Chip factories that still handle 200 mm wafers in closed pods need those pods moved between storage racks and process tools without people walking the cleanroom. They need a cleanroom autonomous mobile robot: it drives itself to a port, takes one pod, carries it on board and sets it down at the next port. Ports stand beside the aisle, on one side of the parked robot, and people share that aisle.

The pod is 290 mm square. It has a handle on each of two opposite sides, standing out 14 mm, with its underside 180 mm above the pod's foot. Nothing that rubs may shed particles over the pod, and all outer surfaces are wiped down. If power fails, neither the pod nor anything raised may drop.

The maker is a small robot builder with sheet-metal and machine shops. Steel injection moulds are ruled out at this volume, and two fitters assemble each robot with hand tools.

| Need | Target or limit |
|---|---|
| Volume | 60 a year |
| Payload | one pod, up to 7 kg |
| Height of the pod's foot at a port | 650 to 1,100 mm |
| Reach, robot's side to pod centre | at least 250 mm |
| Size while travelling | at most 600 wide, 820 long, 2,100 mm high |
| Mass without pod | at most 125 kg (raised floor) |
| Travel speed | at least 0.9 m/s |
| Run between charges | 8 h at a mean load of 180 W |
| Floor joints to cross | 2 mm high |
| Gaps at moving parts | ISO 13854 (crushing), ISO 13857 (finger access) |
| Loss of power | pod stays held, raised load stays up |

# The design

**What the pod asks of the machine**

The pod weighs 7 × 9.81 = 69 N. Held beside the robot it tries to tip a narrow base, and this sets the layout. The other load cases are an emergency stop with the arm out, a wheel on a sill, and a hand caught under the descending arm.

**Getting a pod from port to robot**

| Choice | Taken | Rejected, and why |
|---|---|---|
| Handling | vertical lift with three horizontal-link joints | A six-axis arm holds at least 69 N × 0.54 m = 37 N m at its shoulder with the pod out. Here gravity drives only the lift. |
| Link length | 230 mm each | 200 mm reaches 483 mm, only 221 mm past the side. 280 mm puts the folded elbow 297 mm from the centreline, outside the body. |
| Lift drive | ball screw, 10 mm lead | A belt on a 30 mm pulley needs 206 N × 0.015 m = 3.1 N m; the screw needs 0.36 N m, so a small motor drives it directly. |
| Driven wheels | at mid-length | With the axle 100 mm from one end, the far corner would sweep about 670 mm in a turn on the spot. At mid-length it sweeps 442 mm. |

The pod rides in a nest on a shelf over the rear half of the base. Cabinet and column stand over the front half, and the 19 kg battery sits low and rearward to balance them.

**Keeping a narrow base upright**

The pod at 543 mm gives 37 N m, and about 8 kg of arm adds some 24 N m, so about 60 N m at rest. A swing or stop at full speed would make it 83 N m, too close to the 95 N m that the base can take. With a pod in the gripper, the controller therefore turns shoulder and elbow at half speed, and they still stop in 0.3 s: at most 60 + 23 / 2 = 72 N m, for a slower transfer. Drives and column are sized for full speed all the same. Casters trailing inward stand only 106 mm out at the front, so the drive wheels, on a 396 mm track, must help.

Two coil springs press each wheel down with about 130 N for grip. After 1 mm of further travel, two urethane rings of 185 N/mm each join them and prop the robot. I estimate that the far casters stay down to 95 N m.

Each wheel carrier runs on two 12 mm rods. The tyre's centre is 54 mm outside them, so 500 N on a sill gives 27 N m. Each rod has two ball bushes 60 mm apart, which see 27 / 2 / 0.06 = 225 N each.

**Force and torque, axis by axis**

| Axis | Needed | Available |
|---|---|---|
| Wheel | 115 kg × 1.2 m/s² × 0.1 m / 2 = 6.9 N m | 13 N m rated, 30 peak |
| Lift | about 21 kg moving: 206 N | 0.64 N m × 2π / 0.01 m × 0.9 = 362 N; rated at 350 N |
| Shoulder | 3.1 kg m² from 90°/s in 0.3 s: 16 N m, and about 3 more for the rotor | 35 N m peak for such bursts, 16 rated |
| Elbow | 1.0 kg m² from 120°/s in 0.3 s: 7 N m, and about 4 more for the rotor | 16 N m rated, 35 peak |
| Wrist | 0.17 kg m², likewise: 1.2 N m | 3 N m rated |

Shoulder and elbow use the same cartridge: frameless motor, 100:1 strain wave reducer with crossed-roller bearing, and encoder. The wrist has a smaller one at 50:1.

**A column that doesn't breathe dust**

The column is an extruded channel, open to the rear. Two size 15 rails and four blocks guide the carriage. The rail seats and the screw's bed are milled in one set-up, so they are parallel. Foot and deck brace take sideways moment as a couple: 83 N m / 0.465 m = 178 N.

The carriage leaves the column as two 2.5 mm blades through two 4 mm slots. A fan draws 30 m³/h inward through them: 0.0083 m³/s / (2 × 0.004 × 0.952 m²) = 1.1 m/s.

**Holding the pod without squeezing it**

Pads close under the handles, so the weight rests on them and friction isn't needed. Closed, each pad reaches 12 mm under its handle; 18 mm of opening clears it by 6 mm. One pinion drives two racks, and a worm gear motor locks them when power fails.

**Materials and processes at 60 a year**

| Pieces | Material | Process and what it asks |
|---|---|---|
| Floor, top, adapter and deck plates | 6061-T6, 8 mm | laser-cut, holes drilled in a jig; flat parts |
| Chassis walls, bulkhead, tray, panels | 5052-H32, 1.5 to 3 mm | laser-cut, folded or rolled; pressed-in nuts |
| Base covers, bumper, console, deck cover, hood | ABS, 2 to 3 mm | vacuum formed; draft and round edges |
| Cover blocks, light disc rims, deck well | ABS | printed; one flat face to stand on |
| Column, slot strips | 6063-T6 | own extrusions; about 80 m of column a year |
| Carriage, links | 6061-T6 | milled; joint seats grouped by set-up |
| Motor housings, rims | 6061-T6 | turned |
| Rotor shafts; guide rods; axles and jaw rods | 42CrMo4; C45; stainless 303 | turned; the first two also ground |
| Pod guides, finger pads, bumper guide | acetal | milled |
| Cover catches | steel DC01 | laser-cut, folded; magnets hold to them |

Motors, reducers, rails, ball screw, casters, battery, laser scanners, computer and safety controller are bought.

**Stopping for people**

Two safety scanners look all round, and lift and arm move only while the base stands and nobody is within 2.5 m. The bumper stands ahead of the front cover and has 8 mm of travel. A hard pin stops the shoulder with the upper link still 26 mm from the column. The lowered shoulder enters a well in the deck, and a sensing pad beneath it stops the lift. Near the deck the descent is limited to 60 mm/s.

**Leads through moving joints**

A cable chain in the column brings one 7 mm hybrid cable to the carriage. Its cores cross one slot inside a flat steel tube. From there the leads run through the hollow joints: 11 mm bore at shoulder and elbow, 7 mm at the wrist. Drive boards in the arm keep the number of leads small.

**Building it and opening it again**

1. Fit casters, bulkhead, walls, scanner and electronics tray to the floor plate. Hang the two bench-built drive modules, slide in the battery and close the top plate.
2. Build the column on the bench. Set the left rail against its edge and tighten the right one as the carriage is run along.
3. Screw column and posts to the adapter plate from below and set this frame on the base, then add electronics, deck, panels and shelf.
4. Build the arm aside and set it on the shoulder. Fit the base covers last.

Base covers come off their magnets by hand, and the battery leaves to the rear. Four fasteners open the cabinet door, and a hatch gives access to the fuses.

**Check against the brief**

| Target | Verdict |
|---|---|
| 60 a year | no injection moulds needed, but not shown that two fitters keep this pace: the hours per robot must be worked out |
| Two fitters, hand tools | not shown: the wave generators sit 0.02 mm tight and need a hand press; the heaviest lift is still to be worked out |
| 7 kg pod | met by the drives above; tipping to be tested |
| Port height 650 to 1,100 mm | met: pads pass under the handles from a 569 mm foot height; a held pod rises to 1,283 mm |
| Reach 250 mm | met: 543 − 262 = 281 mm, measured from the side scanner's cap |
| Size | met: 524 wide, 733 long, 1,875 mm high |
| 125 kg | met on an estimate of 108 kg; to be weighed |
| 0.9 m/s | met: 10.5 rad/s × 0.1 m = 1.05 m/s |
| 8 h | met only with a new battery: 25.6 V × 60 Ah / 180 W = 8.5 h; missed at 80% capacity, with 6.8 h |
| 2 mm joints | to be tested; caster wheels rise 3 mm on their springs |
| Gaps | not met yet, and to be tested once the joints have their safety-rated encoders: 26 mm between upper link and column spares fingers, and the 4 mm slots keep them out, but forearm and hand rely on the controller and the scanners, and the deck well on its sensing pad |
| Power loss | met: the lift brake holds 1.3 × 2π / 0.01 = 817 N against 206 N; the gripper locks itself |
| Particles | not met yet: the gripper's rods and teeth run dry above the pod. A wide bellows from the gripper's body to each finger must enclose them. To be worked out are rims to seat it, since the rods lie flush with the fingers' top edge, and a filtered outlet for the air that each stroke pumps. A particle count must then prove it |
| Wiping down | not shown: the sockets of the exposed screw heads hold dirt and need caps, and paint and ABS must be tried with the buyer's cleaning agent |

Weak spots, and what must change:
- The wrist has no hard stop, and only the controller keeps the hand off the column. The joints need safety-rated encoders, and a safety controller that can read them must stop hand and forearm before such a gap closes; this adds wiring. To be worked out are rated encoders that fit in 44 and 32 mm, and room for their signals in the hollow joints.
- The battery has about half an hour in hand, which ageing will use up. To last 8 h at 80% capacity it needs 180 × 8 / 25.6 / 0.8, or 71 Ah: about 3.5 kg more. Wheel motors, bulkhead and tray hem it in, so its case must stay at 11.3 litres, and a supplier must confirm 25.6 × 71 / 11.3 = 161 Wh per litre.
- The arm joints have no brakes, so a folded arm can drift on a slope without power. Each needs a brake that closes when power fails, which lengthens its cartridge. It must be weak enough to slip, so that it neither stops a swinging arm in under 0.3 s and tips the robot, nor pins a person.

The model below has none of this yet. I won't release it before encoders, brakes, gripper covers and screw caps are in; the 71 Ah battery must be in too, unless the buyer agrees to a shorter run as the battery ages, which I have yet to ask.

design.py (build123d, millimetres) builds the pieces and their assembly, and ends with product, the parts list, where each made piece names the folder of its shop programs. Part 1 of 6:

FILE: design.py
"""The nose points to -y and the robot's left to +x. Most heights that end in _Z are above the floor."""

import functools
import math
from types import SimpleNamespace

from build123d import *


UP, DOWN, LEFT, RIGHT, FRONT, REAR = (0, 0, 1), (0, 0, -1), (1, 0, 0), (-1, 0, 0), (0, -1, 0), (0, 1, 0)
CUT, KEEP = Mode.SUBTRACT, Mode.INTERSECT
STANDING, HANGING = (Align.CENTER, Align.CENTER, Align.MIN), (Align.CENTER, Align.CENTER, Align.MAX)
CLEAR = {2.5: 2.9, 3: 3.4, 4: 4.5, 5: 5.5, 6: 6.6}  # ISO 273 medium
CLINCH_HOLE = {3: 4.2, 4: 5.4, 5: 6.4, 6: 8.7}
LEAD_IN = 0.5

# Skin of the base
HALF_W, HALF_L = 248, 348
SIDE_R, END_R, CORNER_R = 1500, 420, 120
BELLY_Z, BELLY_R = 186, 880  # the widest line, and the crown of the walls
SKIRT_Z, COVER_TOP_Z = 38, 377
SKIN = 2.5
LAP = 3.5  # the end covers tuck under the side covers
SEAM_R, SEAM_Y, SEAM_Z = 288, 62, 200
END_COVER_Y, BUMPER_END_Y, REAR_TOP_COVER_Y = 158, 166, 76
SLOT_Z, SLOT_TOP_Z, SLOT_Y, SLOT_HALF = 175, 218, -108, 229
REAR_SEAM_Z = 318
NOTCH = [(85, COVER_TOP_Z), (116, 343), (140, REAR_SEAM_Z), (300, REAR_SEAM_Z), (300, COVER_TOP_Z)]
DISC_Z, DISC_D, DISC_GAP = 194, 195, 0.5
DISC_BACK_X, DISC_FACE_X, DIFFUSER_D, DIFFUSER_T = 226, 247, 183, 3
DISC_BOARD_D, DISC_BOARD_SEAT, DISC_BOARD_CIRCLE, DISC_PLUG = 160, 8, 148, (0, 36)
SONAR_X, SONAR_Z, SONAR_D, SONAR_L = (55, 89), 60, 22, 16
SONAR_FACE_Y = (329, 323)
SONAR_WINDOW = (24, 26, 6)
SONAR_PANEL, SONAR_PANEL_Z, SONAR_PANEL_R, SONAR_RECESS = (112, 128), (18, 86), 22, (2.5, 5)  # half widths at top and foot; depth, and the width of its ramp
BUMPER_PROUD, BUMPER_INSET = 9, 1  # pressed right in, the bumper still stands ahead of the front cover
CHEEK_X, CHEEK_T, CHEEK_R = (178, 244), 3, 6
CATCH_X, CATCH_Y, CATCH_L, CATCH_LEG, CATCH_T, CATCH_PITCH = 212, 305, 140, 24, 2, 100
MAGNET_D, MAGNET_T, MAGNET_DROP, MAGNET_PITCH = 12, 4, 14, 36
LOCATOR_Y = (118, 148)

# Chassis
PLATE_T, PLATE_INSET = 8, 28
FLOOR_Z, TOP_PLATE_Z = 100, 370
FLOOR_TOP_Z, BASE_TOP_Z = FLOOR_Z + PLATE_T, TOP_PLATE_Z + PLATE_T
NOSE_Y, WELL_Y = -297, 104
WALL_X, WALL_T, WALL_FLANGE, WALL_END_Y, APRON_Y, APRON_Z = 94, 3, 28, 280, 98, 41
WALL_SCREW_X = WALL_X + 18
WALL_FOOT_Y, WALL_HEAD_Y, WALL_ROOF_Y = (-170, -135, 135, 260), (-240, -80, 80, 240), (-255, -150)
MOTOR_PORT, SENSOR_PORT, PORT_D = (-35, 347), (142, 338), 20
SHEET_T = 2
TRAY_Z, TRAY_H, TRAY_Y, TRAY_SCREW_Y, TRAY_SCREW_Z = 286, 34, (-88, 280), (-78, 250), 306
BULKHEAD_SCREW_X, BULKHEAD_PORT, BULKHEAD_PORT_Z = (-70, 0, 70), (130, 32, 12), 338
HATCH, HATCH_Y, HATCH_OPENING, HATCH_PITCH = (200, 168, 3), 123, (164, 158), (182, 124)  # over the fuses and the plugs
BATTERY, BATTERY_Y, TERMINALS, TERMINALS_H = (180, 370, 170), 95, (70, 28, 4), 142
BATTERY_GUIDE, BATTERY_GUIDE_Y, BATTERY_GUIDE_SCREWS, BATTERY_PLAY, BATTERY_RAMP = (16, 150, 20), (0, 195), [(84, -50), (84, 50)], 0.5, (10, 1.5)
DOOR_PAD, DOOR_PAD_AT, DOOR_SQUEEZE = (10, 3), (70, 30), 0.5
DOOR_Y, DOOR_SCREWS = BATTERY_Y + BATTERY[1] / 2 + DOOR_PAD[1] - DOOR_SQUEEZE, [(-50, 297), (50, 297)]
COMPUTER, COMPUTER_Y = (150, 100, 50), 220
AMPLIFIER, AMPLIFIER_AT = (64, 100, 28), [(-42, -35), (42, -35)]
SAFETY, SAFETY_Y = (120, 45, 85), -142
RESISTOR, RESISTOR_Y, RESISTOR_FEET = (50, 16, 16), 31, [(-20, -11.5), (20, 11.5)]
BOARD_T, STANDOFF_H = 1.6, 8
POWER_BOARD, POWER_BOARD_Y, POWER_HOLES = (150, 110), 102, (140, 100)
DRIVE_BOARD, DRIVE_HOLES = (70, 60), (62, 52)
POWER_PLUGS = {"battery": (0, -44), "left wheel": (52, -44), "right wheel": (-52, -44), "cabinet": (26, -44), "charger": (-26, -44),
               "computer": (0, 44), "scanner": (-25, 44), "safety": (25, 44), "resistor": (-64, 0), "left disc": (55, 44), "right disc": (-55, 44)}
DRIVE_PLUGS = {"in": (-29, 2), "out": (29, 2), "motor": (0, 24.5), "encoder": (16, -26), "camera": (17, 25.5)}
RISER, RISER_D = (0, -70), 40  # the harness rises here into the cabinet
SCANNER_Y, SCANNER_HEAD_D, SCANNER_PITCH, SCANNER_SOCKET_X = -250, 90, 84, (-12, 12, 34)
REAR_SCANNER, REAR_SCANNER_Y, REAR_SCANNER_PITCH, REAR_SCANNER_SOCKET, REAR_SCANNER_PORT = (80, 80, 95), 255, (60, 40), (48, 20), 82  # under the shelf
SLOT_POSTS = [(-48, -180), (48, -180), (-190, -135), (190, -135)]
FRONT_PORT, REAR_PORT, FLOOR_PORT_D = (42, -150), (135, 280), 14  # for the sonar leads
CHARGER, CHARGER_Y, CONTACT, CONTACT_X = (70, 56, 62), -232, (24, 50, 3), 20
CONTACT_TAB, CONTACT_STUD_Z, BARREL_D, BARREL_TOP = (35, 32), 22, 6, 19  # the tab behind each contact, and the ring terminal on its stud
BUMPER_TRAVEL, BUMPER_PIN_X, BUMPER_PIN_Z, BUMPER_SWITCH_X = 8, 70, 122, 25
GUIDE, GUIDE_Y, GUIDE_PITCH, BUMPER_PIN_L = (170, 60, 28), -255, (104, 40), 80
GUIDE_SLOT_W, GUIDE_SLOT_H, GUIDE_BAY_HALF, GUIDE_BAY_Y = (9.5, 12.5), 8.3, 42, -265  # the slots' front and rear halves; the switches stand in the bay
TARGET_D, BUMPER_SWITCH_L = 20, 31  # set 9 mm from its target, the switch trips after 3 mm of travel

# Casters and drive modules
CASTER_AT = [(130, -238), (-130, -238), (148, 213), (-148, 213)]
CASTER_D, CASTER_W, CASTER_TRAIL, CASTER_PITCH, CASTER_PLATE_T = 75, 24, 24, 44, 4
CASTER_PIVOT, CASTER_SWING, CASTER_STOP_R = (-32, -32), (-1.2, 3), 11  # the wheel drops 1.2 mm and rises 3
CASTER_SPRING, CASTER_SPRING_AT = (18, 13), (0, -11, -31)
WHEEL_D, WHEEL_W, WHEEL_X = 200, 50, 173
AXLE_Z = WHEEL_D / 2
RIM_D, RIM_BORE, RIM_FLANGE, BEAD_W, BEAD_GRIP = 102, 84, (120, 3), 36, 0.6  # the split 4 inch rim of a 200 x 50 tyre
RIM_WEB, RIM_CIRCLE = (29, 37), 44
DRIVE_PLATE_X, DRIVE_PLATE_TOP_Z = WALL_X + WALL_T, 335
STUDS = [(y, 320) for y in (-60, 0, 60)]
DRIVE_SCREWS = [(y, z) for y in (-88, 88) for z in (52, 82)]
CARRIER_X, CARRIER, CARRIER_RISE, CARRIER_BOSS = 159, (164, 110, 10), 15, (56, 33)
GEARBOX_PITCH, BUSH_PITCH, BUSH_W, BUSH_L = 52, (30.5, 26), 42, 36  # SC12UU linear bearing unit
BUSH_RISE, BUSH_SPAN, BUSH_SCREW_SEAT = 19, 60, (10, 3)  # two bushes on each rod, far apart, take the moment of the overhung wheel
ROD_X, ROD_Y, ROD_D, ROD_SHOULDER_D, ROD_SPIGOT = 144, 56, 12, 18, 12
ROD_BLOCK, ROD_BLOCK_PITCH, LOWER_BLOCK_Z, UPPER_BLOCK_Z = (51, 40, 16), 26, 57, 241
ROD_BLOCK_HOLE, WALL_RELIEF_D = 5.8, 12  # each block floats 0.4 mm on its screws, whose heads lie in the wall
DROOP, BUMP = 14, 6
SPRING_CUP, CUP_FLOOR, CUP_HOLE = (25, 29), 2.5, 13
BUMP_RING, BUMP_GAP = (12.5, 18, 25), 1  # the gap is set with shims under the cups, with the robot on a level plate
CUP_Z = AXLE_Z + BUSH_RISE + (BUSH_SPAN + BUSH_L) / 2
CUP_H, SPRING_Z = UPPER_BLOCK_Z - BUMP - CUP_Z, CUP_Z + CUP_FLOOR
ROD_SHOULDER_Z = SPRING_Z + BUMP_RING[2] + BUMP_GAP
# Two springs press each wheel down with 130 N, enough to grip. After 1 mm two urethane rings of 185 N/mm join them, so that the wheels' 396 mm track props the robot sideways.
# A pod at full reach asks 60 N m, and 72 N m in a swing or a stop at half speed. Trailing inward, the far casters stay down to 95 N m, and the hold goes on rising to 160 N m at 3 degrees.
# Forward the casters lift at 1.8 m/s2; the wheels' brakes give 1.4.
WHEEL_SPRING = dict(wire=2, outer=24, active_coils=9, free_length=110, fitted_length=UPPER_BLOCK_Z - SPRING_Z)
BUMPER_SPRING = dict(wire=1, outer=12, active_coils=4, free_length=23, fitted_length=CATCH_Y + GUIDE_Y - GUIDE[1] / 2)
AXLE_BEARING, AXLE_BEARING_Z, KEY, KEY_Z = (20, 42, 12), 6, (5, 22), -19  # 6004; DIN 6885 A key

# Cabinet
CAB_HALF, CAB_REAR, CAB_BEND_Y, CAB_NOSE_Y = 225, 36, -76, -356
CAB_SIDE_TURN, CAB_NOSE_TURN = 6, 22
CAB_REAR_R, CAB_CORNER_R, CAB_NOSE_R = 20, 97, 390
PANEL_T, PANEL_Z, PANEL_TOP_Z, PANEL_SEAM_Y = 1.5, 380, 832, -171
ADAPTER_TOP_Z, DECK_PLATE_Z = BASE_TOP_Z + PLATE_T, PANEL_TOP_Z - PLATE_T
POST, POST_H = 20, DECK_PLATE_Z - ADAPTER_TOP_Z
REAR_POST, FRONT_POST = (158, CAB_REAR - PANEL_T - POST / 2), (158, PANEL_SEAM_Y + PANEL_T + POST / 2)
PANEL_SCREW_Z, SHELF_SCREW_Z = (420, 570, 720), (765, 790)
LATCH_ANGLE, LATCH_Z, LATCH_D = 24, (450, 759), 32
ADAPTER_SCREWS = [(s * x, y) for x, y in ((60, -55), (150, -125), (135, -270)) for s in (1, -1)]
CONTROLLER, CONTROLLER_AT = (50, 190, 140), Pos(0, 0) * Rot(0, 0, 90)
LIFT_DRIVE, LIFT_DRIVE_AT = (40, 90, 130), Pos(105, -105)
CONVERTER, CONVERTER_AT = (50, 90, 90), Pos(-105, -105)
CONTACTOR, CONTACTOR_AT = (45, 44, 70), [Pos(-125, -215), Pos(125, -215)]  # two in series
BREAKER, BREAKER_AT = (18, 80, 70), Pos(-87, -222)
EAR = 7  # from a unit's end to its fixing screw
EYE_Y, EYE_Z, EYE_HOLE, EYE_RING, EYE_BACK_X, EYE_PITCH, EYE_BRACKET_T = -24, 440, 70, 92, 178, 40, 3  # the upright side scanners
ARCH, ARCH_Y, ARCH_WRAP = (143, 108), -10, 25
SERVICE_AT, PENDANT_AT = (-188, 698), (-188, 548)
DECK_Z, DECK_TOP_Z, DECK_WALL, DECK_EDGE_R, DRAFT = 835, 870, 3, 16, 3
DECK_PILLARS, CONSOLE_PILLARS = [(150, -20), (150, -200), (-140, -260)], [(-100, -32), (-100, -135)]
DECK_WELL_Z, DECK_WELL_T, DECK_WELL_GAP, DECK_WELL_SCREWS = (750, 866), 2.5, 5, [(40, -12), (-40, -12), (79, -150)]
BACKING, BACKING_AT = (30, 166, 3), (-107, -67)  # under the console's handle
CONSOLE_X, CONSOLE_Y, CONSOLE_TOP_Z, CONSOLE_KNEE_X, CONSOLE_SLOPE = -72, -220, 1005, -135, 38
CONSOLE_CORNER_R, CONSOLE_EDGE_R = 20, 9
FASCIA, FASCIA_AT, TAPE = (180, 66), (-176, -90), 0.2  # the fascia is stuck on
STOP_AT, SCREEN_AT, BUTTON_AT = (-35, 12), (19, -2), [(68, 14), (68, -14), (-77, -16)]
HANDLE_AT, HANDLE_SPAN, AERIAL_AT = (-110, -32), 80, (-98, -172)
SHELF_Y, SHELF_Z, SHELF_H = (40, 380), 839, 41
SHELF_ARM_T, SHELF_ARM_FOOT, SHELF_ROOT_Z = 12, 20, SHELF_SCREW_Z[0] - 12
POD_HALF, POD_HANDLE_H, NEST_Y = 146, 180, 210  # a 200 mm SMIF pod is 290 square, and its side handles stand 14 out
GUIDE_H, GUIDE_BACK, GUIDE_ARM, GUIDE_LEDGE, GUIDE_RAMP, GUIDE_R = 8, 20, (28, 26), (10, 2.5), 3, 6
POD_SENSOR_AT, SHELF_LAMP_AT, SHELF_PORT = (-134, 334), (130, 820), (120, 815)
READER_AT, READER_L = (-80, 110), 22  # it looks up at the tag in the pod's foot, from 0.5 mm

# Column, about the ball screw
COLUMN_Y, COLUMN_TOP_Z, CAP_T = -226, 1722, 11
COLUMN_HALF, COLUMN_WALL, COLUMN_REAR, WEB_Y, WEB_T, SEAT_Y = 69, 5, 38, -31, 7, -26
BOW_R, BOW_Y, BOW_ANGLE, BOW_SCREW_ANGLE, BOW_Z = 99, 31, 43, 36.5, DECK_TOP_Z + 1
BOW_SCREW_Z = [1660 - 270 * k for k in range(3)]
COLUMN_ENDS = [(s * x, y) for x, y in ((59, -35), (63, 32)) for s in (1, -1)]
LIFT_SLOT, STRIP_Z, STRIP_SCREW_X = 4, 770, 63  # two slots that no finger enters (ISO 13857); 30 m3/h flow in through them at 1.1 m/s
SLOT_BAR, SLOT_BAR_Z, SLOT_BAR_SCREW_Z = (16, 12), 722, (732, 757)  # it stands between the slots
SLOT_BAR_Y = COLUMN_REAR + SHEET_T + SLOT_BAR[1] / 2
STRIP_SCREW_Z, FAN_SCREW_Z = [802 + 148 * k for k in range(7)], (420, 580, 740)
FAN, FAN_Z, FAN_PITCH = (80, 45), 435, 71.5
RAIL_X, RAIL_Z, RAIL_L, RAIL_W, RAIL_H, RAIL_PITCH = 42, 740, 960, 15, 12.5, 60  # size 15 profile rail
RAIL_SCREW_Z = [RAIL_Z + RAIL_PITCH * (k + 0.5) for k in range(RAIL_L // RAIL_PITCH)]
DATUM_H = 3  # the edges that the left rail and its blocks are pushed against
BLOCK, BLOCK_PITCH, BLOCK_Z = (34, 24, 57), 26, (32, 170)
BUFFER_D, BUFFER_L, BUFFER_M = 40, 20, 6  # it stops the loaded forearm short of the shoulder housing
LIFT_BUFFER, LIFT_BUFFER_STUD, LIFT_BUFFER_AT = (25, 40), 8, (44, 4)  # a pair stops 250 mm/s and the peak force in 3 mm
LIFT_DOWN, LIFT_UP, LEAD = 120, 600, 10
FOOT_Z, FOOT_H, FOOT_HALF, FOOT_SCREW_X, FOOT_SCREW_Z = 640, 80, 33, 26, (675, 705)
FOOT_EAR, BED_EDGES = (56.5, -10, 18), (FOOT_HALF, -FOOT_HALF - 0.3)  # foot and head are pushed to the bed's left edge
MOTOR_PILOT, MOTOR_CIRCLE = 50, 70  # 60 mm servo flange
THRUST_BEARING, TOP_BEARING, RETAINER_T, RETAINER_PITCH = (12, 28, 8), (10, 26, 8), 3, (40, 20)  # 7001 and 6000
THRUST_PROUD = 0.3  # the retainer bears on the rings alone
HEAD_Z, HEAD_H = 1701, 14
LIMIT_X, LIMIT_Z, LIMIT_L = 16, (765, 1520), 15  # each switch stands 1 mm off the slider, and trips 5 mm before the buffers
WEB_PORT_Z, LAMP_PORT_Z, FAN_PORT = 495, 1680, (100, 24, 11)
CHAIN, CHAIN_R, CHAIN_Y, CHAIN_BEND_Z = (16, 12.5), 40, 29, 1345  # the lift's cable chain, 10 x 10 inside, for one 7 mm cable; at the top its bend stays 10 mm under the screw head
TROUGH_W, TROUGH_LIP, TIE_RISES = 18, 13, (-400, -200, 200, 400)  # each leg of the chain stands in a trough
ANCHOR, ANCHOR_EYE, ANCHOR_PITCH, ANCHOR_HOOK, MOVING_ANCHOR_Z = (16, 34, 2.5), 8, 12, 22, 126
ENTRY_HOLES = [(22, 0, 7), (4, -4, 3), (4, 4, 3), (-4, 4, 4), (-4, -4, 4), (-CHAIN_R, 5, 10)]  # x, rise and diameter
BRACE, BRACE_Y, BRACE_PITCH = (30, 36, 5), -18, 20
LAMP_Y, LAMP_D, LAMP_H, LAMP_LENS, LAMP_PITCH = -14, 56, 95, 47, 40
BUZZER_SLOT, BUZZER_SLOT_Z = (12, 6, 1.5), (14, 17, 20)
RELEASE_ANGLE, RELEASE_HALF, RELEASE_H, RELEASE_T, RELEASE_BUTTON, RELEASE_SEAT_T = -13, 23, 36, 13, -24, 3.5
RELEASE_SCREW_ANGLES = (-15, 3)
SLIDER_Z, SLIDER_H, WING_Y, WING_HALF, NECK_HALF = 880, 202, (-2, 10), 62, 24
BLADE_X, BLADE_T, BLADE_Y, NECK_BORE, NECK_SEAT_Y = (SLOT_BAR[0] + LIFT_SLOT) / 2, 2.5, (33.5, 44.5), 11, 52
NECK_SCREWS = [(x, z) for x in (-17, 17) for z in (65, 160)]
NECK_DOWELS, NECK_Z, NECK_STEP_Y, SCREW_HOLE = [(-17, 90), (-17, 135)], (43, 180), 28, 19.5
DUCT, DUCT_WALL, DUCT_Y, DUCT_Z = (BLADE_T, 16, 35), 0.3, 27, 95  # the arm's leads cross the left slot in this flat tube
DUCT_POCKET, DUCT_PORT, DUCT_WINDOW = (32, 7.5, 16), (10, 21.5), (63, 4)  # length, radius and floor; diameter and y; diameter and depth past the blade
DOWEL_SLOT = (5, 7)  # the upper dowel stands in a slot, so that both go in
NUT_D, NUT_L, NUT_CIRCLE = 28, 42, 38  # DIN 69051 flanged nut

# Arm
SHOULDER_Y, LINK = -85, 230  # at its stop pin the upper link stays 26 mm from the column (ISO 13854)
UPPER_ANGLE, FORE_ANGLE = 36, 144  # each link's heading from +x
HOUSING_Z, HOUSING_H, HOUSING_R, HOUSING_BORE, HOUSING_FLAT = 922, 161, 60, 96, 55
SENSING_PAD_T, SENSING_PAD_PORT, SENSING_PAD_REACH = 30, (0, -38), 83  # it gives 24 mm, and reaches under the slider's neck
ARM_GAP, ARM_WALL, ARM_FLOOR, RING_T, ELBOW_RING_T = 2, 6, 8, 8, 6
UPPER_R, UPPER_H = (60, 52), 95
FORE_R, FORE_H = (48, 40), 55
HOOD_R, HOOD_H, HOOD_SLOPE, HOOD_WALL = (46, 40), 70, 20, 2
UPPER_BOARD_X, FORE_BOARD_X, ELBOW_BUFFER_X = 112, (77, 151), 130
STOP_PIN_D, STOP_PIN_L, STOP_PIN_OVER = 8, 24, 0.01  # hardened dowel ISO 8734, m6
STOP_PIN_HOLE, STOP_PIN_SEAT = STOP_PIN_D - 0.02, 19  # reamed P7, so that the aluminium grips it
STOP_PIN_R, STOP_GROOVE, STOP_OVERRUN = 53, (STOP_PIN_D + 1, 4), 0.5
SHOULDER_SWING, ELBOW_SWING, WRIST_SWING = 100, 150, 180  # each way from straight
WRIST_CAP_D, WRIST_CAP_H, WRIST_PORT, CAP_PRESS = 52, 13, 46, 0.08
HUB_D, HUB_H, HUB_SCREW_X, HUB_SLOT, HUB_SLOT_ANGLE = 54, 22, 20, (7, 8), 240

# Joint drives, about their axes, z = 0 under the motor housing's flange
BIG = SimpleNamespace(  # size 20 flat strain wave gear, 60 mm frameless motor, bearings 6804 and 6803
    od=90, flange=6, circle=82, screws=12, case=12, top=26, socket=25, out_d=70, out_circle=61, out_m=4, out_screws=8, wave=50,
    body=72, length=40, stator=60, air_gap=36, front=(20, 32, 7), rear=(17, 26, 5), bore=13, tube=(12, 0.5, 100), tube_seat=20.5, encoder=(44, 8), ratio=100,
    shaft_seal=(20, 26, 4), tube_seal=(17, 23, 3), case_ring=60, pilot_ring=48)
SMALL = SimpleNamespace(  # size 14 flat strain wave gear, 43 mm frameless motor, bearings 6802 and 6801
    od=70, flange=5, circle=63, screws=8, case=10, top=23, socket=20, out_d=52, out_circle=44, out_m=3, out_screws=6, wave=35,
    body=54, length=21, stator=43, air_gap=27, front=(15, 24, 5), rear=(12, 21, 5), bore=9, tube=(8, 0.5, 66), tube_seat=13, encoder=(32, 5), ratio=50,
    shaft_seal=(15, 21, 3), tube_seal=(12, 18, 3), case_ring=44, pilot_ring=33)
END_CAP_T, LIP, PRESS, WAVE_STEP = 4, 2, 0.02, 2  # each wave generator is pressed on to a ground seat, up to its shoulder
SPIGOT_PLAY, RIM_PLAY = 0.01, 0.4  # the motor is centred in its reducer's bore, and only the reducer in the link
CARTRIDGE_SEAT = (5, 5.5)  # counterbore and grip of the two screws that join them
CAP_LIP, PRELOAD_H, ENCODER_FLOOR, ENCODER_GAP = 1.3, 1, 0.7, 0.9
CORD, CORD_GROOVE = 1.5, (2, 1.15)  # the O-rings, and the width and depth of their grooves
PILOT_L, TUBE_PLAY, TUBE_FLANGE_T, TUBE_BOSS = 4, 0.04, 2, (18, 20)

# Gripper, about the wrist axis, z = 0 on top of its body
PALM = (84, 84, 28)
JAW_ROD_D, JAW_ROD_L, JAW_ROD_Z, RACK_Y, GUIDE_ROD_Y = 12, 233, -11, 15, 31
JAW_BUSH, BUSH_PRESS = (14, 15), 0.05
MODULE, PINION_TEETH, PINION_W, PINION_POCKET, BACKLASH, RACK_GAPS = 1, 20, 10, (24, 18), 0.08, range(-8, 3)
JAW_STROKE, GRIP_SHAFT_D, GRIP_FLAT = 18, 6, 2.5
CLIP, CLIP_MOUTH, CLIP_GROOVE = (9, 18.5, 1.1), 7.6, 1.15  # DIN 6799
FINGER_X, FINGER_T = 169, 8
FINGER = [(-38, -5, 3), (38, -5, 3), (10, -131, 5), (180, -131, 4), (180, -153, 4), (-38, -153, 4)]
FINGER_WINDOW = [(-4, -26, 3), (20, -26, 3), (0, -104, 2), (-4, -104, 1.5)]
PAD, PAD_RECESS, PAD_Y, PAD_Z, PAD_PITCH = (22, 186, 16), (120, 3), 83, -153, 70
GRIP_MOTOR_SCREWS, CAMERA_SCREWS = [(-10, -23), (10, -23)], [(-10, 23), (10, 23)]


# ---------------------------------------------------------------- drawing aids

def seats(points, way):
    """A place at each point, with z pointing out of the work."""
    return [Location(Plane(p, z_dir=way)) for p in points]


def level(spots, z, way=UP):
    return seats([(x, y, z) for x, y in spots], way)


def within(frames, places):
    """The places, repeated in each frame."""
    return [frame * at for frame in frames for at in places]


def grid(dx, dy, at=(0, 0)):
    return [(at[0] + i * dx / 2, at[1] + j * dy / 2) for i in (-1, 1) for j in (-1, 1)]


def polar(r, angle, at=(0, 0)):
    return at[0] + r * math.cos(math.radians(angle)), at[1] + r * math.sin(math.radians(angle))


def circle(d, count, start=None):
    """Spots on a bolt circle; they straddle the axes unless a start is given."""
    return [polar(d / 2, (180 / count if start is None else start) + 360 * k / count) for k in range(count)]


def both(spots):
    return [(s * x, y) for x, y in spots for s in (1, -1)]


def tan(angle):
    return math.tan(math.radians(angle))


def holes(places, d, depth, sink=0):
    """Holes going in from each place, with a 90 degree countersink of diameter sink."""
    with Locations(*places):
        Cylinder(d / 2, depth, align=HANGING, mode=CUT)
        if sink:
            Cone(d / 2, sink / 2, (sink - d) / 2, align=HANGING, mode=CUT)


def sunk(places, m, depth):
    """Clearance holes for ISO 10642 screws."""
    holes(places, CLEAR[m], depth, 2.24 * m)


def seat_bore(places, d, depth):
    """Bores that fit, with their lead-in."""
    holes(places, d, depth, d + 2 * LEAD_IN)


def pad(sketch, start, end, plane=Plane.XY, mode=Mode.ADD):
    """Extrudes a sketch between two heights above a plane."""
    extrude(plane.offset(start) * sketch, end - start, dir=plane.z_dir, mode=mode)


def block(x, y, z, mode=Mode.ADD):
    """A box between two values on each axis."""
    with Locations((sum(x) / 2, sum(y) / 2, sum(z) / 2)):
        Box(abs(x[1] - x[0]), abs(y[1] - y[0]), abs(z[1] - z[0]), mode=mode)


def boss(places, d, height):
    with Locations(*places):
        Cylinder(d / 2, height, align=STANDING)


def blend(before, corner, after):
    """Start, middle and end of the arc that rounds a corner (x, y, radius)."""
    p, radius = Vector(*corner[:2]), corner[2] if len(corner) > 2 else 0
    if not radius:
        return [p]
    a, b = ((Vector(*q[:2]) - p).normalized() for q in (before, after))
    half = math.radians(a.get_angle(b)) / 2
    run = radius / math.tan(half)
    return [p + a * run, p + (a + b).normalized() * (radius / math.sin(half) - radius), p + b * run]


def outline(corners):
    """A closed sketch through corners (x, y) or (x, y, radius)."""
    turns = [blend(corners[k - 1], c, corners[(k + 1) % len(corners)]) for k, c in enumerate(corners)]
    with BuildSketch() as sketch:
        with BuildLine():
            for before, turn in zip(turns[-1:] + turns, turns):
                if (turn[0] - before[-1]).length > 1e-6:
                    Line(before[-1], turn[0])
                if len(turn) > 1:
                    ThreePointArc(*turn)
        make_face()
    return sketch.sketch


def rounded(w, l, r, at=(0, 0)):
    return outline([(at[0] + i * w / 2, at[1] + j * l / 2, r) for i, j in ((-1, -1), (1, -1), (1, 1), (-1, 1))])


def strip(path, t):
    """The section of folded sheet. path is the outside of the metal, which lies to its left; corners are (x, y, outside radius)."""
    points = [Vector(*p[:2]) for p in path]
    normals = [(b - a).normalized().rotate(Axis.Z, 90) for a, b in zip(points, points[1:])]
    inner = []
    for p, corner, a, b in zip(points, path, normals[:1] + normals, normals + normals[-1:]):
        q = p + (a + b) * (t / (1 + a.dot(b)))
        inner.append((q.X, q.Y, corner[2] - math.copysign(t, a.cross(b).Z)) if len(corner) > 2 else (q.X, q.Y))
    return outline([*path, *inner[::-1]])


def spun(section, mode=Mode.ADD):
    """Revolves a section of corners (radius, z) or (radius, z, chamfer) about z."""
    points = []
    for k, corner in enumerate(section):
        p = Vector(*corner[:2])
        near = (section[k - 1], section[(k + 1) % len(section)])
        points += [p + (Vector(*q[:2]) - p).normalized() * corner[2] for q in near] if len(corner) > 2 else [p]
    revolve(Plane.XZ * outline([(p.X, p.Y) for p in points]), Axis.Z, mode=mode)


def make_ring(bore, outside, height):
    with BuildPart() as part:
        Cylinder(outside / 2, height, align=STANDING)
        if bore:
            Cylinder(bore / 2, height, align=STANDING, mode=CUT)
    return part.part


def mirrored(piece, plane=Plane.YZ):
    with BuildPart() as part:
        mirror(piece, plane)
    return part.part


ACROSS = Plane((0, 0, 0), x_dir=(1, 0, 0), z_dir=(0, -1, 0))  # sketches in x and z; heights run toward the nose
HERE, ABOUT = Location(), Rot(0, 0, 180)
SIDES = [HERE, ABOUT]  # the right drive module is the left one turned round


# ---------------------------------------------------------------- skin of the base

def plan(inset):
    """The base seen from above, at its widest line less the inset: two side arcs, two end arcs and four corners."""
    side, end = Vector(HALF_W - SIDE_R, 0), Vector(0, HALF_L - END_R)
    a, b, d = SIDE_R - CORNER_R, END_R - CORNER_R, (end - side).length
    corner = side + (end - side).normalized().rotate(Axis.Z, math.degrees(math.acos((a * a + d * d - b * b) / (2 * a * d)))) * a
    p, q = (corner + (corner - centre).normalized() * (CORNER_R - inset) for centre in (side, end))
    with BuildSketch() as sketch:
        with BuildLine():
            for i in (1, -1):
                ThreePointArc((i * p.X, -p.Y), (i * (HALF_W - inset), 0), (i * p.X, p.Y))
                ThreePointArc((-q.X, i * q.Y), (0, i * (HALF_L - inset)), (q.X, i * q.Y))
                for j in (1, -1):
                    RadiusArc((i * p.X, j * p.Y), (i * q.X, j * q.Y), -i * j * (CORNER_R - inset))
        make_face()
    return sketch.sketch


@functools.cache
def hull(inset):
    """The barrel-shaped body of the base, so far inside the side covers' faces."""
    with BuildPart() as part:
        loft([Pos(0, 0, BELLY_Z + rise) * plan(inset + rise ** 2 / (2 * BELLY_R)) for rise in (-210, 0, 210)])
    return part.part


def side_cover_outline():
    """The left cover in y and z: two arcs, the light disc, the laser slot and the notch for the rear top cover."""
    with BuildSketch() as sketch:
        with Locations((0, (SKIRT_Z + COVER_TOP_Z) / 2)):
            Rectangle(2 * HALF_L, COVER_TOP_Z - SKIRT_Z)
        for y in (SEAM_Y, -SEAM_Y):
            with Locations((y, SEAM_Z)):
                Circle(SEAM_R, mode=KEEP)
        with Locations((0, DISC_Z)):
            Circle(DISC_D / 2 + DISC_GAP, mode=CUT)
        with Locations((-HALF_L / 2, (SLOT_Z + SLOT_TOP_Z) / 2)):
            Rectangle(HALF_L, SLOT_TOP_Z - SLOT_Z, mode=CUT)
        add(outline([*NOTCH[:2], (*NOTCH[2], 20), *NOTCH[3:]]), mode=CUT)
    return sketch.sketch


@functools.cache
def make_left_cover():
    with BuildPart() as part:
        add(hull(0))
        add(hull(SKIN), mode=CUT)
        pad(side_cover_outline(), 0, 2 * HALF_W, Plane.YZ, KEEP)
    return part.part


def make_right_cover():
    return mirrored(make_left_cover())


def end_cover(start, low, high, sonars=False):
    """A band round one end of the base, from y = start outward."""
    way = math.copysign(1, start)
    with BuildPart() as part:
        add(hull(LAP))
        add(hull(LAP + SKIN), mode=CUT)
        block((-HALF_L, HALF_L), (start, way * 2 * HALF_L), (low, high), KEEP)
        if sonars:
            holes(seats([(x, way * HALF_L, z) for x, z in both([(x, SONAR_Z) for x in SONAR_X])], (0, way, 0)), SONAR_D + 1, 50)
    return part.part


def make_front_cover():
    return end_cover(-END_COVER_Y, SLOT_TOP_Z, COVER_TOP_Z)


def sonar_panel(grow, tip, bent=True):
    """The edge of the panel round the sonars, bent to a nose whose tip is at that y."""
    (top, foot), (low, high), r = (half + grow for half in SONAR_PANEL), SONAR_PANEL_Z, SONAR_PANEL_R + grow
    edge = outline([(-foot, low), (foot, low), (top, high + grow, r), (-top, high + grow, r)])
    on_nose = lambda p: Vector(p.X, tip + bent * (p.X ** 2 / END_R + (p.Y - BELLY_Z) ** 2 / BELLY_R) / 2, p.Y)
    return Wire([Edge.make_spline([on_nose(side @ (k / 4)) for k in range(5)]) for side in edge.edges()])


@functools.cache
def bumper_hull(inset):
    """The sonars sit in a shallow panel, whose edge is a ramp."""
    (depth, ramp), back = SONAR_RECESS, LAP + BUMPER_INSET + inset
    body, tip = Pos(0, -BUMPER_PROUD) * hull(back), back - HALF_L - BUMPER_PROUD
    wide, narrow = (k * ramp + inset / 3 for k in (1, -2))  # the wall keeps its thickness on the ramp
    with BuildPart() as recess:
        add(Solid.make_loft([sonar_panel(wide, tip - 10, False), sonar_panel(wide, tip - depth), sonar_panel(narrow, tip + 2 * depth), sonar_panel(narrow, tip + 60, False)], ruled=True))
        add(Pos(0, depth) * body, mode=CUT)
    with BuildPart() as part:
        add(body)
        add(recess.part, mode=CUT)
    return part.part


def sonar_windows():
    return [rounded(*SONAR_WINDOW, at) for at in both([(x, SONAR_Z) for x in SONAR_X])]


def make_bumper():
    with BuildPart() as part:
        add(bumper_hull(0))
        add(bumper_hull(SKIN), mode=CUT)
        block((-HALF_L, HALF_L), (-2 * HALF_L, -BUMPER_END_Y), (SKIRT_Z, SLOT_Z - SHEET_T - 1), KEEP)
        for window in sonar_windows():
            pad(window, CATCH_Y, 2 * HALF_L, ACROSS, CUT)
    return part.part


def make_rear_cover():
    return end_cover(END_COVER_Y, SKIRT_Z, REAR_SEAM_Z - 1, sonars=True)


def make_rear_top_cover():
    return end_cover(REAR_TOP_COVER_Y, REAR_SEAM_Z, COVER_TOP_Z)


# Each catch hangs under a plate; its z points out of the face that the magnets meet, its y up.
SIDE_CATCH = Location(Plane((CATCH_X, 0, TOP_PLATE_Z), x_dir=REAR, z_dir=LEFT))
END_CATCH = Location(Plane((0, CATCH_Y, TOP_PLATE_Z), x_dir=RIGHT, z_dir=REAR))
LOW_CATCH = Pos(0, 0, FLOOR_Z - TOP_PLATE_Z) * END_CATCH
TOP_CATCHES = within(SIDES, [SIDE_CATCH, END_CATCH])
CATCH_SCREWS = seats([(x, -CATCH_T, -15) for x in (-CATCH_PITCH / 2, CATCH_PITCH / 2)], FRONT)
CATCH_TAPS = [at * Pos(0, 0, -CATCH_T) for at in CATCH_SCREWS]
MAGNETS = [Pos(x, -MAGNET_DROP) for x in (MAGNET_PITCH * (k - 1.5) for k in range(4))]
FLIP = Rot(180, 0, 0)
BUMPER_SONAR_Y = [y + BUMPER_PROUD - BUMPER_INSET - SONAR_RECESS[0] for y in SONAR_FACE_Y]
SONARS, BUMPER_SONARS = (seats([(s * x, y, SONAR_Z) for x, y in zip(SONAR_X, faces) for s in (1, -1)], REAR) for faces in (SONAR_FACE_Y, BUMPER_SONAR_Y))


def make_cover_catch():
    with BuildPart() as part:
        pad(strip([(-CATCH_LEG, 0), (0, 0, 2 * CATCH_T), (0, -CATCH_LEG)][::-1], CATCH_T), -CATCH_L / 2, CATCH_L / 2, Plane.YZ)
        holes(CATCH_SCREWS, CLEAR[4], CATCH_T)
    return part.part


def magnet_pockets(catch):
    holes([catch * at * FLIP for at in MAGNETS], MAGNET_D + 0.2, MAGNET_T)


def make_side_ledge():
    """Glued inside a side cover; carries its four magnets."""
    with BuildPart() as part:
        block((CATCH_X, HALF_W), (-CATCH_L / 2, CATCH_L / 2), (TOP_PLATE_Z - CATCH_LEG, TOP_PLATE_Z - 4))
        add(hull(SKIN), mode=KEEP)
        magnet_pockets(SIDE_CATCH)
    return part.part


def make_end_ledge():
    with BuildPart() as part:
        block((-CATCH_L / 2, CATCH_L / 2), (CATCH_Y, HALF_L), (TOP_PLATE_Z - CATCH_LEG, TOP_PLATE_Z - 4))
        add(hull(LAP + SKIN), mode=KEEP)
        magnet_pockets(END_CATCH)
    return part.part


def sonar_block(top, skin, sonars):
    """The bar inside the rear end's skin that holds four sonar transducers."""
    block((-105, 105), (CATCH_Y, HALF_L + BUMPER_PROUD), (SONAR_Z - 16, top))
    add(skin, mode=KEEP)
    holes([at * Pos(0, 0, 20) for at in sonars], SONAR_D + 0.2, 60)


def make_rear_ledge():
    with BuildPart() as part:
        sonar_block(FLOOR_Z - 4, hull(LAP + SKIN), SONARS)
        magnet_pockets(LOW_CATCH)
    return part.part


BUMPER_PINS = seats([(x, CATCH_Y, BUMPER_PIN_Z) for x in (-BUMPER_PIN_X, BUMPER_PIN_X)], FRONT)
BUMPER_TARGETS = seats([(x, CATCH_Y, BUMPER_PIN_Z) for x in (-BUMPER_SWITCH_X, BUMPER_SWITCH_X)], FRONT)


def make_bumper_block():
    """Drawn at the rear like the rear ledge, and turned round."""
    with BuildPart() as part:
        sonar_block(BUMPER_PIN_Z + 14, ABOUT * bumper_hull(SKIN), BUMPER_SONARS)
        holes(BUMPER_PINS, 7, 12)
        holes(BUMPER_TARGETS, TARGET_D + 0.3, SHEET_T)
    return part.part


def make_switch_target():
    return make_ring(0, TARGET_D, SHEET_T)


@functools.cache
def make_rear_locator():
    """Glued inside a side cover; its groove slides over the floor plate's edge and carries the cover."""
    with BuildPart() as part:
        block((200, HALF_W), LOCATOR_Y, (FLOOR_Z - 6, FLOOR_TOP_Z + 6))
        add(hull(SKIN), mode=KEEP)
        block((200, HALF_W - PLATE_INSET), LOCATOR_Y, (FLOOR_Z - 0.4, FLOOR_TOP_Z), CUT)
    return part.part


def make_front_locator():
    return mirrored(make_rear_locator(), Plane.XZ)


DISC = Location(Plane((DISC_BACK_X, 0, DISC_Z), x_dir=REAR, z_dir=LEFT))
DISC_DEPTH = DISC_FACE_X - DISC_BACK_X
DISC_SCREWS, DISC_FLANGE_D = circle(DISC_BOARD_CIRCLE, 3, 30), DISC_D + 16


def make_disc_housing():
    """The light disc's dark rim, with a flange that is glued behind the cover."""
    with BuildPart() as part:
        Cylinder(DISC_FLANGE_D / 2, DISC_DEPTH, align=STANDING)
        add(DISC.inverse() * hull(SKIN), mode=KEEP)
        Cylinder(DISC_D / 2, DISC_DEPTH, align=STANDING)
        holes([Pos(0, 0, DISC_DEPTH)], DIFFUSER_D + 0.6, DIFFUSER_T)
        holes([Pos(0, 0, DISC_DEPTH)], DIFFUSER_D - 6, DISC_DEPTH - 2)
        boss(level(DISC_SCREWS, 0), 8, DISC_BOARD_SEAT)
        holes(level(DISC_SCREWS, DISC_BOARD_SEAT), 2.2, DISC_BOARD_SEAT)
        holes([Pos(0, 0, 2)], DISC_BOARD_CIRCLE - 12, 2)
    return part.part


@functools.cache
def make_left_cheek():
    """Ends the laser slot: it turns from the slot's back wall into the side cover's face, and is glued to the disc's flange."""
    (inner, outer), back = CHEEK_X, SLOT_Y - 0.5
    with BuildPart() as part:
        pad(outline([(inner, back), (inner, back - CHEEK_T), (outer, back - CHEEK_T, CHEEK_R), (outer, back + 15), (SLOT_HALF + 1, back + 15), (SLOT_HALF + 1, back)]), SLOT_Z + 1, SLOT_TOP_Z - 1)
        holes([DISC * Pos(0, 0, outer - 1.5 - DISC_BACK_X)], DISC_FLANGE_D + 0.1, DISC_DEPTH)
        holes([DISC * Pos(0, 0, DISC_DEPTH)], DISC_D + 2 * DISC_GAP, DISC_DEPTH)
    return part.part


def make_right_cheek():
    return mirrored(make_left_cheek())


def make_diffuser():
    return make_ring(0, DIFFUSER_D, DIFFUSER_T)


def make_disc_board():
    with BuildPart() as part:
        Cylinder(DISC_BOARD_D / 2, BOARD_T, align=STANDING)
        holes(level(DISC_SCREWS, BOARD_T), 3.2, BOARD_T)
    return part.part


# ---------------------------------------------------------------- chassis

WALL_FEET = both([(WALL_SCREW_X, y) for y in WALL_FOOT_Y])
WALL_HEADS = both([(WALL_SCREW_X, y) for y in WALL_HEAD_Y])
WALL_ROOFS = both([(WALL_SCREW_X, y) for y in WALL_ROOF_Y])
CASTER_SCREWS = [spot for at in CASTER_AT for spot in grid(CASTER_PITCH, CASTER_PITCH, at)]
GUIDE_SCREWS = grid(*GUIDE_PITCH, (0, GUIDE_Y))
REAR_SCANNER_SCREWS = grid(*REAR_SCANNER_PITCH, (0, REAR_SCANNER_Y))
CHARGER_SCREWS = [(0, CHARGER_Y + y) for y in (-18, 18)]
CONTACTS = both([(CONTACT_X, CHARGER_Y)])
ROOF_Z = SLOT_TOP_Z + SHEET_T
BULKHEAD_Y = BATTERY_Y - BATTERY[1] / 2
CHARGE_PORT = (CONTACT_X, CHARGER_Y + CONTACT_TAB[0] + BARREL_D / 2)
FLOOR_PORTS = both([FRONT_PORT, REAR_PORT, CHARGE_PORT])
BULKHEAD_SCREWS, HATCH_SCREWS = [(x, BULKHEAD_Y - 17) for x in BULKHEAD_SCREW_X], grid(*HATCH_PITCH, (0, HATCH_Y))


def make_floor_plate():
    with BuildPart() as part:
        pad(plan(PLATE_INSET), 0, PLATE_T)
        block((-HALF_W, HALF_W), (-HALF_L, NOSE_Y), (0, PLATE_T), CUT)
        for s in (1, -1):
            pad(rounded(200, 2 * WELL_Y, 4, (s * (WALL_X + 99), 0)), 0, PLATE_T, mode=CUT)
        for y in (-10, 170):
            pad(rounded(110, 130, 20, (0, y)), 0, PLATE_T, mode=CUT)
        holes(level(FLOOR_PORTS, PLATE_T), FLOOR_PORT_D, PLATE_T)
        holes(level(CASTER_SCREWS, PLATE_T), 6, PLATE_T)
        holes(level(WALL_FEET + DOOR_SCREWS, PLATE_T), 5, PLATE_T)
        holes(level(CHARGER_SCREWS + SLOT_POSTS + GUIDE_SCREWS + BULKHEAD_SCREWS, PLATE_T), CLEAR[5], PLATE_T)
        holes(within([Pos(0, 0, -FLOOR_Z) * LOW_CATCH], CATCH_TAPS), 4, PLATE_T)
    return part.part


def make_top_plate():
    with BuildPart() as part:
        pad(plan(PLATE_INSET), 0, PLATE_T)
        holes(level([RISER], PLATE_T), RISER_D, PLATE_T)
        pad(rounded(*HATCH_OPENING, 8, (0, HATCH_Y)), 0, PLATE_T, mode=CUT)
        holes(level(HATCH_SCREWS, PLATE_T), 4, PLATE_T)
        holes(level(REAR_SCANNER_SCREWS, PLATE_T), CLEAR[4], PLATE_T)
        holes(level([(REAR_SCANNER_PORT, REAR_SCANNER_Y)], PLATE_T), FLOOR_PORT_D, PLATE_T)
        sunk(level(WALL_HEADS + BULKHEAD_SCREWS, PLATE_T), 5, PLATE_T)
        holes(level(ADAPTER_SCREWS, PLATE_T), 6, PLATE_T)
        holes(within([Pos(0, 0, -TOP_PLATE_Z) * at for at in TOP_CATCHES], CATCH_TAPS), 4, PLATE_T)
    return part.part


def make_hatch():
    w, l, t = HATCH
    with BuildPart() as part:
        pad(rounded(w, l, 12), 0, t)
        holes(level(grid(*HATCH_PITCH), t), CLEAR[4], t)
    return part.part


def on_wall(spots, x=DRIVE_PLATE_X, way=LEFT):
    return seats([(x, y, z) for y, z in spots], way)


TRAY_SCREWS = [(y, TRAY_SCREW_Z) for y in TRAY_SCREW_Y]


@functools.cache
def make_left_wall():
    """Carries a drive module on its apron; the laser sweeps through the gap in its front edge."""
    bend, tip = 2 * WALL_T, WALL_X + WALL_FLANGE
    foot, head, roof = FLOOR_TOP_Z + bend, TOP_PLATE_Z - bend, ROOF_Z + bend
    toe, heel = WALL_FOOT_Y[0] - 20, WELL_Y + 12
    with BuildPart() as part:
        pad(outline([(-WALL_END_Y, head), (-WALL_END_Y, roof), (SLOT_Y + 4, roof, 3), (SLOT_Y + 4, SLOT_Z - 5, 3), (toe, SLOT_Z - 5, 5), (toe, foot),
                     (-APRON_Y, foot, 3), (-APRON_Y, APRON_Z, 5), (APRON_Y, APRON_Z, 5), (APRON_Y, foot, 3), (WALL_END_Y, foot), (WALL_END_Y, head)]),
            WALL_X, DRIVE_PLATE_X, Plane.YZ)
        pad(strip([(tip, TOP_PLATE_Z), (WALL_X, TOP_PLATE_Z, bend), (WALL_X, head - 1)], WALL_T), -WALL_END_Y, WALL_END_Y, ACROSS)
        for z, (start, end) in ((FLOOR_TOP_Z, (toe, -heel)), (FLOOR_TOP_Z, (heel, WALL_END_Y)), (ROOF_Z, (-WALL_END_Y, SLOT_Y - 17))):
            pad(strip([(WALL_X, z + bend + 1), (WALL_X, z, bend), (tip, z)], WALL_T), -end, -start, ACROSS)
        pad(rounded(120, 110, 20, (190, 205)), WALL_X, DRIVE_PLATE_X, Plane.YZ, CUT)
        holes(on_wall([MOTOR_PORT, SENSOR_PORT]), PORT_D, WALL_T)
        for y, _ in both([(ROD_Y + s * ROD_BLOCK_PITCH / 2, 0) for s in (1, -1)]):
            holes(on_wall([(y, UPPER_BLOCK_Z + ROD_BLOCK[2] / 2)]), WALL_RELIEF_D, WALL_T)
            pad(rounded(WALL_RELIEF_D, 3 * WALL_RELIEF_D, WALL_RELIEF_D / 2, (y, LOWER_BLOCK_Z - ROD_BLOCK[2] / 2 - WALL_RELIEF_D)), WALL_X, DRIVE_PLATE_X, Plane.YZ, CUT)
        holes(on_wall(STUDS), 6, WALL_T)
        holes(on_wall(DRIVE_SCREWS), CLINCH_HOLE[6], WALL_T)
        holes(on_wall(TRAY_SCREWS), CLEAR[5], WALL_T)
        holes(level(WALL_FEET[::2], FLOOR_TOP_Z + WALL_T), CLEAR[5], WALL_T)
        holes(level(WALL_HEADS[::2], TOP_PLATE_Z) + level(WALL_ROOFS[::2], ROOF_Z + WALL_T), CLINCH_HOLE[5], WALL_T)
    return part.part


def make_right_wall():
    return mirrored(make_left_wall())

def make_bulkhead():
    """Ties the top plate to the floor plate across the chassis, and is the battery's stop."""
    bend, tip = 2 * WALL_T, BULKHEAD_Y - WALL_FLANGE
    with BuildPart() as part:
        pad(strip([(tip, FLOOR_TOP_Z), (BULKHEAD_Y, FLOOR_TOP_Z, bend), (BULKHEAD_Y, TOP_PLATE_Z, bend), (tip, TOP_PLATE_Z)], WALL_T), 1 - WALL_X, WALL_X - 1, Plane.YZ)
        pad(rounded(*BULKHEAD_PORT, (0, BULKHEAD_PORT_Z)), -BULKHEAD_Y, WALL_T - BULKHEAD_Y, ACROSS, CUT)
        holes(level(BULKHEAD_SCREWS, TOP_PLATE_Z) + level(BULKHEAD_SCREWS, FLOOR_TOP_Z + WALL_T), CLINCH_HOLE[5], WALL_T)
    return part.part


def unit_screws(size, at=(0, 0)):
    """The four tapped holes under an electronics unit."""
    return grid(size[0] - 20, size[1] - 20, at)


SCANNER_SCREWS = grid(SCANNER_PITCH, SCANNER_PITCH, (0, SCANNER_Y)) + unit_screws(SAFETY, (0, SAFETY_Y))


def make_slot_roof():
    """Roof and back wall of the laser slot; the safety scanner stands on it, head down, and behind that the safety controller."""
    bend = 2 * SHEET_T
    with BuildPart() as part:
        pad(plan(LAP + SKIN + 2), SLOT_TOP_Z, ROOF_Z)
        block((-HALF_W, HALF_W), (-HALF_L, SLOT_Y + SHEET_T - bend), (SLOT_TOP_Z, ROOF_Z), KEEP)
        pad(strip([(SLOT_Y + SHEET_T, SLOT_Z + 0.5), (SLOT_Y + SHEET_T, ROOF_Z, bend), (SLOT_Y - 10, ROOF_Z)], SHEET_T), -SLOT_HALF, SLOT_HALF, Plane.YZ)
        holes(level([(0, SCANNER_Y)], ROOF_Z), SCANNER_HEAD_D + 2, SHEET_T)
        holes(level(SCANNER_SCREWS, ROOF_Z), CLEAR[4], SHEET_T)
        holes(level(WALL_ROOFS, ROOF_Z), CLEAR[5], SHEET_T)
    return part.part


def make_slot_floor():
    with BuildPart() as part:
        pad(plan(LAP + 1.5), 0, SHEET_T)
        block((-HALF_W, HALF_W), (-HALF_L, SLOT_Y), (0, SHEET_T), KEEP)
        holes(level(SLOT_POSTS, SHEET_T), CLEAR[5], SHEET_T)
    return part.part


CORE_SCREWS = [*unit_screws(COMPUTER, (0, COMPUTER_Y)), *(spot for at in AMPLIFIER_AT for spot in unit_screws(AMPLIFIER, at))]
POWER_POSTS = grid(*POWER_HOLES, (0, POWER_BOARD_Y))
RESISTOR_SCREWS = [(x, y + RESISTOR_Y) for x, y in RESISTOR_FEET]
BATTERY_GUIDES = within([Pos(0, y) for y in BATTERY_GUIDE_Y], SIDES)


def make_core_tray():
    with BuildPart() as part:
        pad(strip([(-WALL_X, TRAY_H), (-WALL_X, 0, 2 * SHEET_T), (WALL_X, 0, 2 * SHEET_T), (WALL_X, TRAY_H)], SHEET_T), -TRAY_Y[1], -TRAY_Y[0], ACROSS)
        holes(within(BATTERY_GUIDES, level(BATTERY_GUIDE_SCREWS, SHEET_T)), CLEAR[3], SHEET_T)
        holes(level(CORE_SCREWS, SHEET_T), CLEAR[4], SHEET_T)
        holes(level(POWER_POSTS + RESISTOR_SCREWS, SHEET_T), CLINCH_HOLE[3], SHEET_T)
        for s in (1, -1):
            holes(on_wall([(y, z - TRAY_Z) for y, z in TRAY_SCREWS], s * WALL_X, (s, 0, 0)), CLINCH_HOLE[5], SHEET_T)
    return part.part


def make_battery_guide():
    """Four hang under the core tray, round the battery's upper edges, and hold it down and sideways; it slides in past their ramps. z = 0 under the tray."""
    (w, l, h), (run, rise) = BATTERY_GUIDE, BATTERY_RAMP
    roof, side, back = FLOOR_TOP_Z + BATTERY[2] + BATTERY_PLAY - TRAY_Z, BATTERY[0] / 2 + BATTERY_PLAY, WALL_X - BATTERY_PLAY
    with BuildPart() as part:
        pad(outline([(-l / 2, 0), (-l / 2, roof + rise), (run - l / 2, roof), (l / 2 - run, roof), (l / 2, roof + rise), (l / 2, 0)]), back - w, back, Plane.YZ)
        pad(outline([(back, -l / 2), (back, l / 2), (side + rise, l / 2), (side, l / 2 - run), (side, run - l / 2), (side + rise, -l / 2)]), -h, 0)
        holes(level(BATTERY_GUIDE_SCREWS, 0), 2.2, 6)
    return part.part


def make_board(size, pitch):
    with BuildPart() as part:
        pad(rounded(*size, 3), 0, BOARD_T)
        holes(level(grid(*pitch), BOARD_T), 3.2, BOARD_T)
    return part.part


def make_power_board():
    return make_board(POWER_BOARD, POWER_HOLES)


def make_drive_board():
    return make_board(DRIVE_BOARD, DRIVE_HOLES)


def make_battery_door():
    """Set in its slots, it presses the battery against the bulkhead with two rubber pads; the terminals show through its window."""
    with BuildPart() as part:
        pad(strip([(DOOR_Y, TRAY_Z - FLOOR_TOP_Z - 3), (DOOR_Y, 0, 2 * SHEET_T), (DOOR_Y + 23, 0)], SHEET_T), -BATTERY[0] / 2, BATTERY[0] / 2, Plane.YZ)
        pad(rounded(TERMINALS[0] + 12, TERMINALS[1] + 8, 5, (0, TERMINALS_H)), -DOOR_Y - SHEET_T, -DOOR_Y, ACROSS, CUT)
        for at in DOOR_SCREWS:
            pad(rounded(CLEAR[5], CLEAR[5] + 3, CLEAR[5] / 2, at), 0, SHEET_T, mode=CUT)
    return part.part


CONTACT_SCREWS = [(0, -16), (0, 16)]


def make_charge_block():
    """Insulates the two charging contacts under the nose."""
    w, l, h = CHARGER
    with BuildPart() as part:
        pad(rounded(w, l, 6), 0, h)
        holes(level([(x, y - CHARGER_Y) for x, y in CHARGER_SCREWS], h), 5, 16)
        holes(level(both([(CONTACT_X, y) for _, y in CONTACT_SCREWS]), 0, DOWN), 4, 13)
    return part.part


def make_charge_contact():
    """The dock's brush bears on its underside; the lead is bolted to a stud in its tab."""
    (w, l, t), (back, top) = CONTACT, CONTACT_TAB
    with BuildPart() as part:
        pad(strip([(-l / 2, 0), (back, 0, 2 * t), (back, top)], t), -w / 2, w / 2, Plane.YZ)
        fillet(part.edges().filter_by(Axis.Z).group_by(Axis.Y)[0] + part.edges().filter_by(Axis.Y).group_by(Axis.Z)[-1], 4)
        sunk(level(CONTACT_SCREWS, 0, DOWN), 4, t)
        holes(seats([(0, back, CONTACT_STUD_Z)], REAR), 5, t)
    return part.part


def make_bumper_guide():
    """The pins are guided over 60 mm, so that friction takes only 0.56 of a push on the bumper's lowest edge. They run in slots, so that a blow on one corner turns the bumper."""
    (w, l, h), bay, pin_z = GUIDE, GUIDE_BAY_Y - GUIDE_Y, BUMPER_PIN_Z - FLOOR_TOP_Z
    left = [(w / 2, -l / 2), (w / 2, l / 2), (GUIDE_BAY_HALF, l / 2), (GUIDE_BAY_HALF, bay, 9)]
    with BuildPart() as part:
        pad(outline([*left, *((-x, *rest) for x, *rest in left[::-1])]), 0, h)
        holes(level(grid(*GUIDE_PITCH), h), 5, h)
        for at in both([(BUMPER_PIN_X, pin_z)]):
            for width, end in zip(GUIDE_SLOT_W, (l / 2, -l / 2)):
                pad(rounded(width, GUIDE_SLOT_H, GUIDE_SLOT_H / 2, at), 0, end, ACROSS, CUT)
        holes(seats([(x, bay, z) for x, z in both([(BUMPER_SWITCH_X, pin_z)])], REAR), 8, l)
    return part.part


def make_spring(wire, outer, fitted_length, **_):
    return make_ring(outer - 2 * wire, outer, fitted_length)


def make_wheel_spring():
    return make_spring(**WHEEL_SPRING)


def make_bumper_spring():
    return make_spring(**BUMPER_SPRING)


# ---------------------------------------------------------------- drive module

AXLE = Location(Plane((CARRIER_X, 0, AXLE_Z), x_dir=REAR, z_dir=LEFT))  # on the carrier's inner face, z outward, y up
RIM_Z = WHEEL_X - CARRIER_X
ROD_FACE_X = DRIVE_PLATE_X + PLATE_T
ROD_BLOCKS = [at for y in (-ROD_Y, ROD_Y) for at in (Pos(ROD_FACE_X, y, LOWER_BLOCK_Z), Pos(ROD_FACE_X, y, UPPER_BLOCK_Z) * FLIP)]
ROD_BLOCK_TAPS = seats([(0, y, -ROD_BLOCK[2] / 2) for y in (-ROD_BLOCK_PITCH / 2, ROD_BLOCK_PITCH / 2)], RIGHT)
ROD_BLOCK_SCREWS = [at * Pos(0, 0, PLATE_T) for at in within(ROD_BLOCKS, ROD_BLOCK_TAPS)]
BUSHES = [(x, BUSH_RISE + s * BUSH_SPAN / 2) for s in (-1, 1) for x in (-ROD_Y, ROD_Y)]
BUSH_SCREWS = [spot for centre in BUSHES for spot in grid(*BUSH_PITCH, centre)]
DRIVE_PLATE = Location(Plane.YZ.offset(DRIVE_PLATE_X))


def make_drive_plate():
    with BuildPart() as part:
        pad(rounded(2 * APRON_Y, DRIVE_PLATE_TOP_Z - APRON_Z, 6, (0, (DRIVE_PLATE_TOP_Z + APRON_Z) / 2)), 0, PLATE_T)
        pad(rounded(130, 110, 20, (0, 145)), 0, PLATE_T, mode=CUT)
        holes(level(STUDS + DRIVE_SCREWS, PLATE_T), 7, PLATE_T)
        holes(level(both(TRAY_SCREWS[:1]), PLATE_T), 11, PLATE_T)
        holes(within([DRIVE_PLATE.inverse()], ROD_BLOCK_SCREWS), ROD_BLOCK_HOLE, PLATE_T)
    return part.part
